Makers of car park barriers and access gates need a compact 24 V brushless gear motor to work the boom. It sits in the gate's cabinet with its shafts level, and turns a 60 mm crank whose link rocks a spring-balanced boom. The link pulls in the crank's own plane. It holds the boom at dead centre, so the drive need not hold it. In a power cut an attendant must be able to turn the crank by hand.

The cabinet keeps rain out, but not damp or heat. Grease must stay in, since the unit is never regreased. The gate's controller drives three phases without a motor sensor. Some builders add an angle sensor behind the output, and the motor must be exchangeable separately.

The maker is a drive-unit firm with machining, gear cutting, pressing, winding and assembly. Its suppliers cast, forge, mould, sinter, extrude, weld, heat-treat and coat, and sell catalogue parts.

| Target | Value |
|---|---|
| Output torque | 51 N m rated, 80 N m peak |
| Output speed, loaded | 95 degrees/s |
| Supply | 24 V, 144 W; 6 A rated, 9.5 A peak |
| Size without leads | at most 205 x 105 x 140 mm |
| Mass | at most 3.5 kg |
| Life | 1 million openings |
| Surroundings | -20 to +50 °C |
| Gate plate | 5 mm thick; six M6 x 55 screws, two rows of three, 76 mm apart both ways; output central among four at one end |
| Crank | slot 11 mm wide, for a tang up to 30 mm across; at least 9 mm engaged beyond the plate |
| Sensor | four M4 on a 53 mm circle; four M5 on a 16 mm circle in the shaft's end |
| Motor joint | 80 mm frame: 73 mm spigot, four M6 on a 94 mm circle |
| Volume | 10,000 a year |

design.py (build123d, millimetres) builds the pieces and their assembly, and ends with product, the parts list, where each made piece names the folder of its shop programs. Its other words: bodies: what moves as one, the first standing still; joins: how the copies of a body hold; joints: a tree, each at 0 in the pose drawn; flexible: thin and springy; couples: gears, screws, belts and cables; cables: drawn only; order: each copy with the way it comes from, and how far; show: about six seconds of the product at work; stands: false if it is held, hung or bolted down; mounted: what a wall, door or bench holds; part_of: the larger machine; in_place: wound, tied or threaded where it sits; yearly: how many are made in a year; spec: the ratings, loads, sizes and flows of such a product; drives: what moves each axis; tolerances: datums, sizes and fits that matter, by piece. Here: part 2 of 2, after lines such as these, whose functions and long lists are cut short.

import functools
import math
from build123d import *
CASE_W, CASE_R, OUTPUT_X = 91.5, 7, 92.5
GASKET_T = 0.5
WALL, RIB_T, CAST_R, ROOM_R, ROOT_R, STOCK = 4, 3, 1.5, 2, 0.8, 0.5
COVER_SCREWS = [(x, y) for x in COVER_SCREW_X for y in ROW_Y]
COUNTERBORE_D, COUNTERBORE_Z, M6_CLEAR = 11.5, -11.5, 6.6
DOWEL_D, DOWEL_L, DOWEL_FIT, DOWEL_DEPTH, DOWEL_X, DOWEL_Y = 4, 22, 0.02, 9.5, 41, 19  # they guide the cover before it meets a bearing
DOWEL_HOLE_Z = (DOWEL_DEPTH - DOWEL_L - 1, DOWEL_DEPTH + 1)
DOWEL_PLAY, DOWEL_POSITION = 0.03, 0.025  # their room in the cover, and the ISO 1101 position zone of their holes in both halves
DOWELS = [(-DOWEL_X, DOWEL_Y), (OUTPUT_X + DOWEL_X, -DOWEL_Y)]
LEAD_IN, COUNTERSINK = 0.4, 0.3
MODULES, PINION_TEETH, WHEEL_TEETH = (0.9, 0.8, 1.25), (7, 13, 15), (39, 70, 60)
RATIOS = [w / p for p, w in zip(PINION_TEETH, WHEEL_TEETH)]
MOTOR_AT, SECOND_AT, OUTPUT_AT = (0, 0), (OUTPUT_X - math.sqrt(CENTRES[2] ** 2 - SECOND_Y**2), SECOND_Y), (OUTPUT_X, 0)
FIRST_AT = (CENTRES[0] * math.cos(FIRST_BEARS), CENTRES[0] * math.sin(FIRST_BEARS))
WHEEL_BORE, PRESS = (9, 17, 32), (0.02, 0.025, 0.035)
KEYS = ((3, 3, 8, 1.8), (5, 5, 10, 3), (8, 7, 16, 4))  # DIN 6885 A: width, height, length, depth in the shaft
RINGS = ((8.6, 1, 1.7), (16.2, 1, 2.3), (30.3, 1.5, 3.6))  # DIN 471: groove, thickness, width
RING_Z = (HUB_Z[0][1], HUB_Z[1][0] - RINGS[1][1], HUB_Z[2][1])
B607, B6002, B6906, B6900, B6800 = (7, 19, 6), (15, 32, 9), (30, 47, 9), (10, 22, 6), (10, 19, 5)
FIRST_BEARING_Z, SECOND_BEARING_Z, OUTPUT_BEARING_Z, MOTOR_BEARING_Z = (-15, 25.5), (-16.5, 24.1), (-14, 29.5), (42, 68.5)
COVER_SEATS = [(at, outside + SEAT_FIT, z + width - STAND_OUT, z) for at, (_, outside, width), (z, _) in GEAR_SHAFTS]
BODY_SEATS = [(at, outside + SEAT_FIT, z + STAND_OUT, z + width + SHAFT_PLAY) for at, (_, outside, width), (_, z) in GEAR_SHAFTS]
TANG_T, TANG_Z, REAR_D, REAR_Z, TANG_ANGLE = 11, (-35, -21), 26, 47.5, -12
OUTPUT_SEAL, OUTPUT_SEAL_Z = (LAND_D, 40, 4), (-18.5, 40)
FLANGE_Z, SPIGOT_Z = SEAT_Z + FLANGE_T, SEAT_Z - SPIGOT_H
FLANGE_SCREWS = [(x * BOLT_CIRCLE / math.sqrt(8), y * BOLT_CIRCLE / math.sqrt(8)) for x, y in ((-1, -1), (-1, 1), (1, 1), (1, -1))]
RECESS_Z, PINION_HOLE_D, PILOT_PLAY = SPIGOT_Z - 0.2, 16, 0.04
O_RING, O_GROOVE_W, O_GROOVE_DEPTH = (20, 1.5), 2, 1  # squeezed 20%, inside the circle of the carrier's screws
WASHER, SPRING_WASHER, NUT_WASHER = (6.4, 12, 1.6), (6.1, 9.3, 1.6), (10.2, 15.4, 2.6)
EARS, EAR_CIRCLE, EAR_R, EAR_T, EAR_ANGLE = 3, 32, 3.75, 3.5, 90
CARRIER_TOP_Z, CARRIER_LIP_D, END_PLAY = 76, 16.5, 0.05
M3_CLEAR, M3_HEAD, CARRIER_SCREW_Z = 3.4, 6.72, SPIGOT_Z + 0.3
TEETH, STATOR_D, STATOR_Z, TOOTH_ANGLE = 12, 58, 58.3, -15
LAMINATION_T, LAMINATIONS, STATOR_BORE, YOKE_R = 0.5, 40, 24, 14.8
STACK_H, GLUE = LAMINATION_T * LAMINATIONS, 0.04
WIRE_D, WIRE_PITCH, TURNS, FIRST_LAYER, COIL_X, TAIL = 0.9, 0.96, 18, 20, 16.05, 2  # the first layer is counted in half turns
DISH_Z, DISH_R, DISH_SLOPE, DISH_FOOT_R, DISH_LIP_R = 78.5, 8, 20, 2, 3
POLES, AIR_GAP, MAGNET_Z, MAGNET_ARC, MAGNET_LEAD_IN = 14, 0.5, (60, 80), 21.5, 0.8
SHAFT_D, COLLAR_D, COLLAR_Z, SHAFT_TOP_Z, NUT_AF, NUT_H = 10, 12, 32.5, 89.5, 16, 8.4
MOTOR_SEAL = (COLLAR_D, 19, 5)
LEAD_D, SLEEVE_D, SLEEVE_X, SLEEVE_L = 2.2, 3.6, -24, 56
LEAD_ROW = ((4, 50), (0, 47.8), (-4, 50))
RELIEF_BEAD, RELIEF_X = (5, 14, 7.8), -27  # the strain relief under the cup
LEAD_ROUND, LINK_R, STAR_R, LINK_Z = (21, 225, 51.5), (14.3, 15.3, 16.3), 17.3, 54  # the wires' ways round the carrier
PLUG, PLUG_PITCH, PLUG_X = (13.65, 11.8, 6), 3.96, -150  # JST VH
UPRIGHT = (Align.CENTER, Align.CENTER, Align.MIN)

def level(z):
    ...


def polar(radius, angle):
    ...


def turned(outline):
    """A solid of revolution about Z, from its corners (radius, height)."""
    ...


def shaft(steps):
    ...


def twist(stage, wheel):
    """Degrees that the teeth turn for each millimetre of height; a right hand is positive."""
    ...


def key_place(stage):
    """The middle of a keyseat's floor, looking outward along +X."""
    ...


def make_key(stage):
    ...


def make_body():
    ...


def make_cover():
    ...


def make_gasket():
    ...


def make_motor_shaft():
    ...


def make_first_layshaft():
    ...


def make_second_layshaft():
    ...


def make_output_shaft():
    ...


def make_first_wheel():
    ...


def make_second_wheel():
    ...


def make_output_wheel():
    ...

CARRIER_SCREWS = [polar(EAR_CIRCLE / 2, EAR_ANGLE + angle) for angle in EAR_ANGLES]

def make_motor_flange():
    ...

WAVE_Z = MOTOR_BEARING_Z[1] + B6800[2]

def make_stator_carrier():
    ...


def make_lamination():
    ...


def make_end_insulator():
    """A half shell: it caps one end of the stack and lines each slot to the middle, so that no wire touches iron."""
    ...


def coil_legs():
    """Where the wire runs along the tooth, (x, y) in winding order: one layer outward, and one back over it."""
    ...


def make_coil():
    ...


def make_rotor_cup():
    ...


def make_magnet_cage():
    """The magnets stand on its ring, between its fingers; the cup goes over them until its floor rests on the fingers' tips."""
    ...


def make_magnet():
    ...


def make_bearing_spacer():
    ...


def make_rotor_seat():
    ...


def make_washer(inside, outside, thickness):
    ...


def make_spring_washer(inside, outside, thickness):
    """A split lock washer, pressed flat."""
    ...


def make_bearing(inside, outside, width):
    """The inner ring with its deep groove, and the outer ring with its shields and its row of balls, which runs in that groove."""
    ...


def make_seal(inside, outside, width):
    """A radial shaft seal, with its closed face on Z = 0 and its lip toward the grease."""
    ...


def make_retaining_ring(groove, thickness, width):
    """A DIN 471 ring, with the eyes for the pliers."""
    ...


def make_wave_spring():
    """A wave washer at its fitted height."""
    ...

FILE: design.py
def make_o_ring():
    with BuildPart() as ring:
        Torus(sum(O_RING) / 2, O_RING[1] / 2)
    return ring.part


def make_m6_screw(length):
    """ISO 4762."""
    with BuildPart() as screw:
        add(turned([(0, -length), (2.4, -length), (3, 0.6 - length), (3, 0), (5, 0), (5, 5.4), (4.5, 6), (0, 6)]))
        with BuildSketch(level(6)):
            RegularPolygon(2.5, 6, major_radius=False)
        extrude(amount=-3.3, mode=Mode.SUBTRACT)
    return screw.part


def make_m3_screw(length):
    """ISO 10642."""
    with BuildPart() as screw:
        add(turned([(0, -length), (1.2, -length), (1.5, 0.3 - length), (1.5, 1.5 - M3_HEAD / 2), (M3_HEAD / 2, 0), (0, 0)]))
        with BuildSketch():
            RegularPolygon(1, 6, major_radius=False)
        extrude(amount=-1.3, mode=Mode.SUBTRACT)
    return screw.part


def make_nut():
    """ISO 4032."""
    flat, corner = NUT_AF / 2, NUT_AF / math.sqrt(3)
    with BuildPart() as nut:
        with BuildSketch():
            RegularPolygon(flat, 6, major_radius=False)
        extrude(amount=NUT_H)
        add(turned([(SHAFT_D / 2, 0), (flat, 0), (corner + 0.1, 1), (corner + 0.1, NUT_H - 1), (flat, NUT_H), (SHAFT_D / 2, NUT_H)]), mode=Mode.INTERSECT)
    return nut.part


def make_dowel():
    """ISO 2338."""
    return shaft([(DOWEL_D, 0, DOWEL_L, 0.4, 0.4, False)])


def make_sleeve():
    """Heat-shrink tube over a lead's joint to the winding."""
    r0, r1, r2 = LEAD_D / 2, LEAD_D / 2 + 0.35, SLEEVE_D / 2
    return turned([(r0, 0), (r1, 0), (r2, 3), (r2, SLEEVE_L - 4), (r1, SLEEVE_L - 1), (r1, SLEEVE_L), (r0, SLEEVE_L)])


def make_lead_relief():
    """A bead of resin that holds the sleeves to the flange, clear of the cup."""
    with BuildPart() as bead:
        with Locations((RELIEF_X, 0, FLANGE_Z)):
            Box(*RELIEF_BEAD, align=UPRIGHT)
        fillet(bead.edges().group_by(Axis.Z)[-1].filter_by(Axis.X), SLEEVE_D / 2 + 1)
        with Locations(*[Pos(SLEEVE_X, y, z) * Rot(0, -90, 0) for y, z in LEAD_ROW]):
            add(make_sleeve(), mode=Mode.SUBTRACT)
            Cylinder(LEAD_D / 2 + 0.1, SLEEVE_L, align=UPRIGHT, mode=Mode.SUBTRACT)
    return bead.part


def make_plug():
    """A three-pole plug with its latch; the leads enter at +X."""
    length, width, height = PLUG
    with BuildPart() as plug:
        Box(length, width, height, align=(Align.MAX, Align.CENTER, Align.MIN))
        with Locations((-2, 0, height)):
            Box(length - 2, PLUG_PITCH + 1, 2.5, align=(Align.MAX, Align.CENTER, Align.MIN))
        with BuildSketch(Plane.YZ.offset(-length)):
            with Locations((0, height / 2)):
                with GridLocations(PLUG_PITCH, 0, 3, 1):
                    Rectangle(1.8, 1.8)
        extrude(amount=8, mode=Mode.SUBTRACT)
    return plug.part


UNIT = Plane((0, 0, CASE_W / 2), x_dir=(0, 1, 0), z_dir=(1, 0, 0)).location
OVER = Rot(180, 0, 0)


def at(place, z=0, angle=0):
    return UNIT * Pos(*place, z) * Rot(0, 0, angle)


def point(x, y, z):
    return [round(v, 3) for v in (UNIT * Pos(x, y, z)).position]


def heading(x, y, z):
    return [round(v, 3) for v in Vector(z, x, y).normalized()]


def pinion_angle(stage, pinion_at, wheel_at, wheel_angle):
    """How a pinion is turned, so that its teeth lie in the gaps of its wheel."""
    toward = math.degrees(math.atan2(pinion_at[1] - wheel_at[1], pinion_at[0] - wheel_at[0]))
    return (toward + 180 + 180 / PINION_TEETH[stage] + (toward - wheel_angle) * RATIOS[stage]) % (360 / PINION_TEETH[stage])


SECOND_ANGLE = pinion_angle(2, SECOND_AT, OUTPUT_AT, TANG_ANGLE)
FIRST_ANGLE = pinion_angle(1, FIRST_AT, SECOND_AT, SECOND_ANGLE)
ROTOR_ANGLE = pinion_angle(0, MOTOR_AT, FIRST_AT, FIRST_ANGLE)
CASE, ROTOR = at(MOTOR_AT), at(MOTOR_AT, 0, ROTOR_ANGLE)
FIRST, SECOND, OUTPUT = at(FIRST_AT, 0, FIRST_ANGLE), at(SECOND_AT, 0, SECOND_ANGLE), at(OUTPUT_AT, 0, TANG_ANGLE)
TOOTH_ANGLES = [TOOTH_ANGLE + 360 * k / TEETH for k in range(TEETH)]
PLUG_AT = (LEAD_ROW[0][1], PLUG_X, 0)

if __name__ == "__main__":
    lamination, insulator, coil, magnet = make_lamination(), make_end_insulator(), make_coil(), make_magnet()
    short_screw, long_screw, flange_screw, carrier_screw = make_m6_screw(40), make_m6_screw(50), make_m6_screw(20), make_m3_screw(14)
    washer, spring_washer, dowel, sleeve, output_seal = make_washer(*WASHER), make_spring_washer(*SPRING_WASHER), make_dowel(), make_sleeve(), make_seal(*OUTPUT_SEAL)
    b607, b6002, b6906, b6900, b6800 = (make_bearing(*sizes) for sizes in (B607, B6002, B6906, B6900, B6800))
    assembly = Compound(children=[
        CASE * make_body(),  # Body-1
        CASE * make_cover(),  # Cover-1
        at(MOTOR_AT, -GASKET_T) * make_gasket(),  # Gasket-1
        *[at(p, DOWEL_DEPTH - DOWEL_L) * dowel for p in DOWELS],  # Dowel
        *[at(p, COUNTERBORE_Z) * OVER * spring_washer for p in COVER_SCREWS],  # Cover lock washer
        *[at(p, COUNTERBORE_Z - SPRING_WASHER[2]) * OVER * short_screw for p in COVER_SCREWS[:2]],  # Short cover screw
        *[at(p, COUNTERBORE_Z - SPRING_WASHER[2]) * OVER * long_screw for p in COVER_SCREWS[2:]],  # Long cover screw
        at(OUTPUT_AT, OUTPUT_SEAL_Z[0]) * output_seal,  # Output seal-1
        at(OUTPUT_AT, OUTPUT_SEAL_Z[1] + OUTPUT_SEAL[2]) * OVER * output_seal,  # Output seal-2
        FIRST * make_first_layshaft(),  # First layshaft-1
        FIRST * make_first_wheel(),  # First wheel-1
        FIRST * key_place(0).location * make_key(0),  # First key-1
        FIRST * Pos(0, 0, RING_Z[0]) * make_retaining_ring(*RINGS[0]),  # First retaining ring-1
        *[at(FIRST_AT, z) * b607[0] for z in FIRST_BEARING_Z],  # First bearing inner ring
        *[at(FIRST_AT, z) * b607[1] for z in FIRST_BEARING_Z],  # First bearing outer ring
        SECOND * make_second_layshaft(),  # Second layshaft-1
        SECOND * make_second_wheel(),  # Second wheel-1
        SECOND * key_place(1).location * make_key(1),  # Second key-1
        SECOND * Pos(0, 0, RING_Z[1]) * make_retaining_ring(*RINGS[1]),  # Second retaining ring-1
        *[at(SECOND_AT, z) * b6002[0] for z in SECOND_BEARING_Z],  # Second bearing inner ring
        *[at(SECOND_AT, z) * b6002[1] for z in SECOND_BEARING_Z],  # Second bearing outer ring
        OUTPUT * make_output_shaft(),  # Output shaft-1
        OUTPUT * make_output_wheel(),  # Output wheel-1
        OUTPUT * key_place(2).location * make_key(2),  # Output key-1
        OUTPUT * Pos(0, 0, RING_Z[2]) * make_retaining_ring(*RINGS[2]),  # Output retaining ring-1
        *[at(OUTPUT_AT, z) * b6906[0] for z in OUTPUT_BEARING_Z],  # Output bearing inner ring
        *[at(OUTPUT_AT, z) * b6906[1] for z in OUTPUT_BEARING_Z],  # Output bearing outer ring
        CASE * make_motor_flange(),  # Motor flange-1
        at(MOTOR_AT, (RECESS_Z - O_GROOVE_DEPTH + SPIGOT_Z) / 2) * make_o_ring(),  # O-ring-1
        *[at(p, FLANGE_Z) * washer for p in FLANGE_SCREWS],  # Flange washer
        *[at(p, FLANGE_Z + WASHER[2]) * spring_washer for p in FLANGE_SCREWS],  # Flange lock washer
        *[at(p, FLANGE_Z + WASHER[2] + SPRING_WASHER[2]) * flange_screw for p in FLANGE_SCREWS],  # Flange screw
        at(MOTOR_AT, 0, EAR_ANGLE) * make_stator_carrier(),  # Stator carrier-1
        *[at(p, CARRIER_SCREW_Z) * OVER * carrier_screw for p in CARRIER_SCREWS],  # Carrier screw
        at(MOTOR_AT, SPIGOT_Z + MOTOR_SEAL[2]) * OVER * make_seal(*MOTOR_SEAL),  # Motor seal-1
        at(MOTOR_AT, MOTOR_BEARING_Z[0]) * b6900[0],  # Front bearing inner ring-1
        at(MOTOR_AT, MOTOR_BEARING_Z[0]) * b6900[1],  # Front bearing outer ring-1
        at(MOTOR_AT, MOTOR_BEARING_Z[1]) * b6800[0],  # Rear bearing inner ring-1
        at(MOTOR_AT, MOTOR_BEARING_Z[1]) * b6800[1],  # Rear bearing outer ring-1
        at(MOTOR_AT, WAVE_Z) * make_wave_spring(),  # Wave washer-1
        *[at(MOTOR_AT, STATOR_Z + k * LAMINATION_T, TOOTH_ANGLE) * lamination for k in range(LAMINATIONS)],  # Stator lamination
        at(MOTOR_AT, STATOR_Z, TOOTH_ANGLE) * OVER * insulator,  # End insulator-1
        at(MOTOR_AT, STATOR_Z + STACK_H, TOOTH_ANGLE) * insulator,  # End insulator-2
        *[at(MOTOR_AT, STATOR_Z, angle) * coil for angle in TOOTH_ANGLES],  # Stator coil
        ROTOR * make_motor_shaft(),  # Motor shaft-1
        ROTOR * make_bearing_spacer(),  # Bearing spacer-1
        ROTOR * make_rotor_seat(),  # Rotor seat-1
        ROTOR * make_rotor_cup(),  # Rotor cup-1
        ROTOR * make_magnet_cage(),  # Magnet cage-1
        *[ROTOR * Rot(0, 0, 360 * k / POLES) * magnet for k in range(POLES)],  # Rotor magnet
        ROTOR * Pos(0, 0, DISH_Z) * make_spring_washer(*NUT_WASHER),  # Rotor lock washer-1
        ROTOR * Pos(0, 0, DISH_Z + NUT_WASHER[2]) * make_nut(),  # Rotor nut-1
        *[at((SLEEVE_X, y), z) * Rot(0, -90, 0) * sleeve for y, z in LEAD_ROW],  # Lead sleeve
        CASE * make_lead_relief(),  # Lead relief-1
        Pos(*PLUG_AT) * Rot(0, 0, 90) * make_plug(),  # Motor plug-1
    ])


# Electrics. One rail: 24 V from the three-phase bridge of the gate's controller, 6 A rated and 9.5 A peak, which also holds the fuse,
# the current limit and the stop input. It reaches the motor by the three-pole plug and the leads U, V and W, 0.75 mm2 each.
# Each phase is four coils in series, and the phases meet in a star: 0.09 N m an ampere, 0.25 ohm between leads, 2,550 rpm free.
# There is no brake, encoder, fan or board in the unit; the gate's linkage holds the boom.
# Each lead is soldered to the winding wire inside its sleeve, and is drawn at one thickness up to the coil
PHASES = (((6, -1), (5, 1), (0, 1), (11, -1)), ((7, -1), (8, 1), (1, 1), (2, -1)), ((9, 1), (10, -1), (3, -1), (4, 1)))  # tooth and sense
DOWN, UP = heading(0, 0, -1), heading(0, 0, 1)


def tail(tooth, end):
    """The start (1) or the finish (-1) of a coil, as (x, y, z) in the case."""
    x, y = coil_legs()[0 if end > 0 else -1]
    return (*polar(math.hypot(x, y), TOOTH_ANGLES[tooth] + math.degrees(math.atan2(y, x))), STATOR_Z - TAIL)


def link(a, b, radius):
    """Sleeved winding wire from one coil's end round the carrier to another's."""
    start, end = (math.degrees(math.atan2(p[1], p[0])) for p in (a, b))
    span = (end - start + 180) % 360 - 180
    count = int(abs(span) // 30)
    between = [start + span * (k + 1) / (count + 1) for k in range(count)]
    way = [["frame", point(*polar(radius, t), LINK_Z), heading(*polar(1, t + math.copysign(90, span)), 0)] for t in between]
    return {"d": WIRE_D, "finish": "black plastic", "through": [["frame", point(*a), DOWN], *way, ["frame", point(*b), UP]]}


def lead(pole, start):
    y, z = LEAD_ROW[pole]
    out = heading(-1, 0, 0)
    socket = [PLUG_AT[0] + (1 - pole) * PLUG_PITCH, PLUG_X, PLUG[2] / 2]
    radius, angle, height = LEAD_ROUND
    way = [["frame", point(*polar(radius, angle), height), heading(*polar(1, angle - 90), 0)]] if pole == 2 else []
    return {"d": LEAD_D, "finish": "black rubber", "through": [
        ["frame", point(*start), DOWN], *way, ["frame", point(SLEEVE_X, y, z), out], ["frame", point(SLEEVE_X - SLEEVE_L, y, z), out], ["frame", socket, out]]}


def copies(name, count):
    return [f"{name}-{k + 1}" for k in range(count)]


def rings(name, k=1):
    return [f"{name} bearing inner ring-{k}", f"{name} bearing outer ring-{k}"]


def made(name, material, finish, **more):
    return {name: {"folder": name.lower().replace(" ", "_"), "material": material, "finish": finish, **more}}


def put(names, way, travel):
    return {"put": [names] if isinstance(names, str) else names, "from": way, "travel": travel}


def shaft_group(name, piece, stage, way):
    outward = [round(v, 4) for v in ((FIRST, SECOND, OUTPUT)[stage] * Pos(1, 0, 0)).position - (FIRST, SECOND, OUTPUT)[stage].position]
    return {"group": piece, "steps": [
        {"put": [f"{piece}-1"]}, put(f"{name} key-1", outward, 10), put(f"{name} wheel-1", way, 45),
        put(f"{name} retaining ring-1", way, 25), put(rings(name, 1), DOWN, 35), put(rings(name, 2), UP, 25)]}


def first_layshaft_way():
    """From its place outward: it twists out of its seat along the second wheel's teeth, leaves the mesh, and passes between that wheel and the wall."""
    away = (Vector(FIRST_AT) - Vector(SECOND_AT)).normalized()
    moves = [Vector(0, 0, -B607[2]), away * 2, Vector(-23, -23), Vector(0, 0, -40)]
    return {"path": [[round(v, 3) for v in (move.Z, move.X, move.Y)] for move in moves], "lead": 360 / twist(1, False), "at": point(*FIRST_AT, 0)}


def dowel_tolerances(joint, seat, floor):
    """The dowel holes of one half of the case are placed from its joint face and the output bearing's seat, which are cut in the same set-up."""
    holes = [[*place, (joint + floor) / 2] for place in DOWELS]
    return {"datums": [[OUTPUT_X / 2, (CASE_W - WALL) / 2, joint], [*OUTPUT_AT, sum(seat[2:]) / 2], holes[0]],
            "features": [{"at": hole, "size": "H7", "position": DOWEL_POSITION} for hole in holes]}


GEAR_STEEL, BLUE = "case-hardening steel 16MnCr5", "#24476e paint"
STAGES = (("First", "First layshaft"), ("Second", "Second layshaft"), ("Output", "Output shaft"))
PLATES, COILS, MAGNETS = copies("Stator lamination", LAMINATIONS), copies("Stator coil", TEETH), copies("Rotor magnet", POLES)
RATED, PEAK, SPEED = 51, 80, 95  # 0.5 N m at 1,900 rpm and 0.8 N m at the current limit, through 120:1 at 85%

product = {
    "name": "Barrier gate gear motor",
    "yearly": 10000,
    "part_of": "barrier gate",
    "stands": False,  # six M6 x 55 screws of the gate pass through its 5 mm plate and the cover, and take 12 mm of thread in the body
    "mounted": ["Cover-1", "Body-1"],
    "pieces": {
        **made("Body", "aluminium A380", BLUE),
        **made("Cover", "aluminium A380", BLUE),
        **made("Gasket", "card", "#6b6f58 paper"),  # oil-proof gasket paper
        **made("First layshaft", GEAR_STEEL, "steel"),
        **made("First wheel", GEAR_STEEL, "steel"),
        **made("Second layshaft", GEAR_STEEL, "steel"),
        **made("Second wheel", GEAR_STEEL, "steel"),
        **made("Output shaft", "alloy steel 42CrMo4", "blackened steel"),
        **made("Output wheel", GEAR_STEEL, "steel"),
        **made("Motor flange", "aluminium A380", "black paint"),
        **made("Stator carrier", "aluminium A380", "aluminium"),
        **made("Stator lamination", "electrical steel M400-50A", "steel"),  # EN 10106 strip, insulated on both faces
        **made("End insulator", "PA6-GF30", "black plastic"),
        **made("Stator coil", "copper", "copper", flexible=True),  # class F enamelled wire, needle-wound on the stack, four coils without a break
        **made("Motor shaft", GEAR_STEEL, "steel"),
        **made("Bearing spacer", "free-cutting steel 11SMnPb30", "steel"),
        **made("Rotor seat", "free-cutting steel 11SMnPb30", "steel"),
        **made("Rotor cup", "steel DC01", "zinc steel"),
        **made("Magnet cage", "PA6", "#b9b2a4 plastic"),
        "Rotor magnet": {"bought": "bonded NdFeB arc magnet R33.2 x r29.5 x 20, 21.5 degrees, Br 0.7 T, 150 C", "material": "NdFeB", "finish": "black paint", "grams": 5.2},  # magnetised in the finished rotor, north and south inward by turns
        "Dowel": {"bought": f"ISO2338 {DOWEL_D}x{DOWEL_L}"},
        "Short cover screw": {"bought": "ISO4762 M6x40", "finish": "blackened steel"},
        "Long cover screw": {"bought": "ISO4762 M6x50", "finish": "blackened steel"},
        "Flange screw": {"bought": "ISO4762 M6x20", "finish": "blackened steel"},
        "Flange washer": {"bought": "ISO7089 M6", "finish": "blackened steel"},
        **{f"{name} lock washer": {"bought": "spring lock washer GB 93 6", "material": "spring steel", "finish": "blackened steel"} for name in ("Flange", "Cover")},
        "Carrier screw": {"bought": "ISO10642 M3x14", "finish": "zinc steel"},  # set with thread locker
        "Rotor nut": {"bought": "ISO4032 M10", "finish": "zinc steel"},
        "Rotor lock washer": {"bought": "spring lock washer GB 93 10", "material": "spring steel", "finish": "blackened steel"},
        "Output seal": {"bought": "radial shaft seal SD 30x40x4", "material": "rubber NBR", "finish": "black rubber", "grams": 5},  # seals are drawn as fitted, without the oversize of their rims and the grip of their lips
        "Motor seal": {"bought": "radial shaft seal TC 12x19x5", "material": "rubber NBR", "finish": "black rubber", "grams": 2},
        "O-ring": {"bought": "ORING {}x{}".format(*O_RING), "material": "rubber NBR"},
        "Wave washer": {"bought": "wave spring washer 15.6x18.8x0.25, 3 waves, free height 1.5", "material": "spring steel", "finish": "blackened steel", "flexible": True},
        **{f"{name} retaining ring": {"bought": f"circlip DIN 471 {d}x{ring[1]}", "material": "spring steel", "finish": "blackened steel", "flexible": True} for (name, _), d, ring in zip(STAGES, WHEEL_BORE, RINGS)},
        **{f"{name} key": {"bought": "parallel key DIN 6885 A {}x{}x{}".format(*key), "material": "steel C45", "finish": "steel"} for (name, _), key in zip(STAGES, KEYS)},
        **{f"{name} bearing {ring} ring": {"bought": f"BEARING {size}"} for name, size in (("First", 607), ("Second", 6002), ("Front", 6900), ("Rear", 6800)) for ring in ("inner", "outer")},
        **{f"Output bearing {ring} ring": {"bought": "ball bearing 6906, 30x47x9", "material": "bearing steel 100Cr6", "finish": "steel", "grams": grams} for ring, grams in (("inner", 15), ("outer", 33))},
        "Lead sleeve": {"bought": "heat-shrink tube 4 mm, 125 C", "material": "rubber", "finish": "black rubber"},
        "Lead relief": {"bought": "black epoxy resin, thixotropic, 0.4 ml", "material": "resin", "finish": "black plastic"},
        "Motor plug": {"bought": "plug JST VHR-3N, 3 poles, 250 V 10 A", "material": "PA6", "finish": "white plastic", "grams": 1.5},
    },
    "bodies": {
        "frame": ["Body-1"],
        "rotor": ["Motor shaft-1", "Bearing spacer-1", "Rotor seat-1", "Rotor cup-1", "Magnet cage-1", *MAGNETS, "Rotor lock washer-1", "Rotor nut-1", rings("Front")[0], rings("Rear")[0]],
        **{piece.lower(): [f"{piece}-1", f"{name} wheel-1", f"{name} key-1", f"{name} retaining ring-1", *copies(f"{name} bearing inner ring", 2)] for name, piece in STAGES},
    },
    "joins": [
        *[[dowel, "Body-1", "press"] for dowel in copies("Dowel", 2)],
        ["Output seal-1", "Cover-1", "press"], ["Output seal-2", "Body-1", "press"], ["Motor seal-1", "Motor flange-1", "press"],
        *[[f"{name} wheel-1", f"{piece}-1", "press"] for name, piece in STAGES],
        *[[rings(name, k)[0], f"{piece}-1", "press"] for name, piece in STAGES for k in (1, 2)],
        *[[rings(name)[0], "Motor shaft-1", "press"] for name in ("Front", "Rear")],
        *[[plate, "Stator carrier-1", "glue"] for k, plate in enumerate(PLATES) if STATOR_Z + (k + 1) * LAMINATION_T < CARRIER_TOP_Z - LEAD_IN],
        *[[a, b, "glue"] for a, b in zip(PLATES, PLATES[1:])],  # interlocked in the die, then bonded by the stator's impregnating varnish
        *[[coil, insulator, "glue"] for coil in COILS for insulator in copies("End insulator", 2)],  # the coils are wound round the teeth and held by impregnating varnish
        *[[name, "Rotor cup-1", "glue"] for name in (*MAGNETS, "Magnet cage-1")],
        *[["Lead relief-1", name, "glue"] for name in ("Motor flange-1", *copies("Lead sleeve", 3))],
    ],
    "joints": [
        {"name": name, "type": "hinge", "on": "frame", "moves": body, "at": point(*place, 0), "axis": UP}
        for name, body, place in (("output", "output shaft", OUTPUT_AT), ("second layshaft", "second layshaft", SECOND_AT), ("first layshaft", "first layshaft", FIRST_AT), ("rotor", "rotor", MOTOR_AT))
    ],
    "couples": [
        {"follows": "second layshaft", "drive": "output", "ratio": -RATIOS[2], "between": ["Second layshaft-1", "Output wheel-1"]},
        {"follows": "first layshaft", "drive": "second layshaft", "ratio": -RATIOS[1], "between": ["First layshaft-1", "Second wheel-1"]},
        {"follows": "rotor", "drive": "first layshaft", "ratio": -RATIOS[0], "between": ["Motor shaft-1", "First wheel-1"]},
    ],
    "drives": [{"joint": "output", "by": [PLATES[LAMINATIONS // 2], MAGNETS[0]], "rated": RATED, "peak": PEAK, "speed": SPEED, "brake": False}],
    "cables": [
        *[lead(pole, tail(*phase[0])) for pole, phase in enumerate(PHASES)],
        *[link(tail(a, -sense), tail(*b), radius) for radius, phase in zip(LINK_R, PHASES) for (a, sense), b in zip(phase, phase[1:])],
        *[link(tail(a[-1][0], -a[-1][1]), tail(b[-1][0], -b[-1][1]), STAR_R) for a, b in zip(PHASES, PHASES[1:])],
    ],
    "order": [
        {"group": "motor", "steps": [
            {"group": "stator", "steps": [
                {"put": [PLATES[0]]}, *[put(plate, UP, 5) for plate in PLATES[1:]],
                put("End insulator-1", DOWN, 15), put("End insulator-2", UP, 15), *[{"put": [coil], "in_place": "wound"} for coil in COILS]]},
            {"group": "rotor", "steps": [{"put": ["Magnet cage-1"]}, put(MAGNETS, UP, 25), put("Rotor cup-1", UP, 30)]},
            {"group": "spindle", "steps": [{"put": ["Motor shaft-1"]}, put(rings("Front"), UP, 50), put("Bearing spacer-1", UP, 45), put(rings("Rear"), UP, 25)]},
            {"put": ["Stator carrier-1"]}, put("Wave washer-1", DOWN, 45), put("@spindle", DOWN, 50),
            put("@stator", UP, 30), put("Motor flange-1", DOWN, 40), put(copies("Carrier screw", EARS), DOWN, 20),
            put(copies("Lead sleeve", 3), heading(-1, 0, 0), 60), {"put": ["Lead relief-1"], "in_place": "poured"},
            put("Rotor seat-1", UP, 20), put("@rotor", UP, 35), put("Rotor lock washer-1", UP, 15), put("Rotor nut-1", UP, 12),
            put("Motor seal-1", DOWN, 35)]},
        shaft_group(*STAGES[0], 0, UP), shaft_group(*STAGES[1], 1, DOWN), shaft_group(*STAGES[2], 2, UP),
        # the wheel of each of these two shafts lies between the other's bearings, so they are meshed first and go in together
        {"group": "last stage", "steps": [{"put": ["@Output shaft"]}, put("@Second layshaft", heading(-1, 0, 0), 25)]},
        {"group": "cover", "steps": [{"put": ["Cover-1"]}, put("Output seal-1", UP, 25)]},
        {"put": ["Body-1"]},
        put("Output seal-2", DOWN, 50), put(copies("Dowel", 2), DOWN, 15),
        put("@last stage", DOWN, 55), {"put": ["@First layshaft"], **first_layshaft_way()},  # the teeth are then packed with grease, which is not drawn
        put("Gasket-1", DOWN, 40), put("@cover", DOWN, 40), put(copies("Cover lock washer", 4), DOWN, 15), put(copies("Short cover screw", 2) + copies("Long cover screw", 2), DOWN, 70),
        put("O-ring-1", UP, 15), put("@motor", UP, 40),  # the rotor turns by itself as its pinion slides into mesh
        put(copies("Flange washer", 4), UP, 45), put(copies("Flange lock washer", 4), UP, 45), put(copies("Flange screw", 4), UP, 60),
        put("Motor plug-1", heading(-1, 0, 0), 20),
    ],
    "tolerances": {"Body": dowel_tolerances(0, BODY_SEATS[2], DOWEL_HOLE_Z[1]), "Cover": dowel_tolerances(-GASKET_T, COVER_SEATS[2], DOWEL_HOLE_Z[0])},
    "show": [{"move": {"output": 190}, "seconds": 2.5}, {"move": {"output": 190}, "seconds": 1}, {"move": {"output": 0}, "seconds": 2.5}],
    "spec": {
        "grams": 3000,
        "volts": 24,
        "watts": 144,
        "loads": [{"joint": "output", "newton_metres": PEAK}],
    },
}
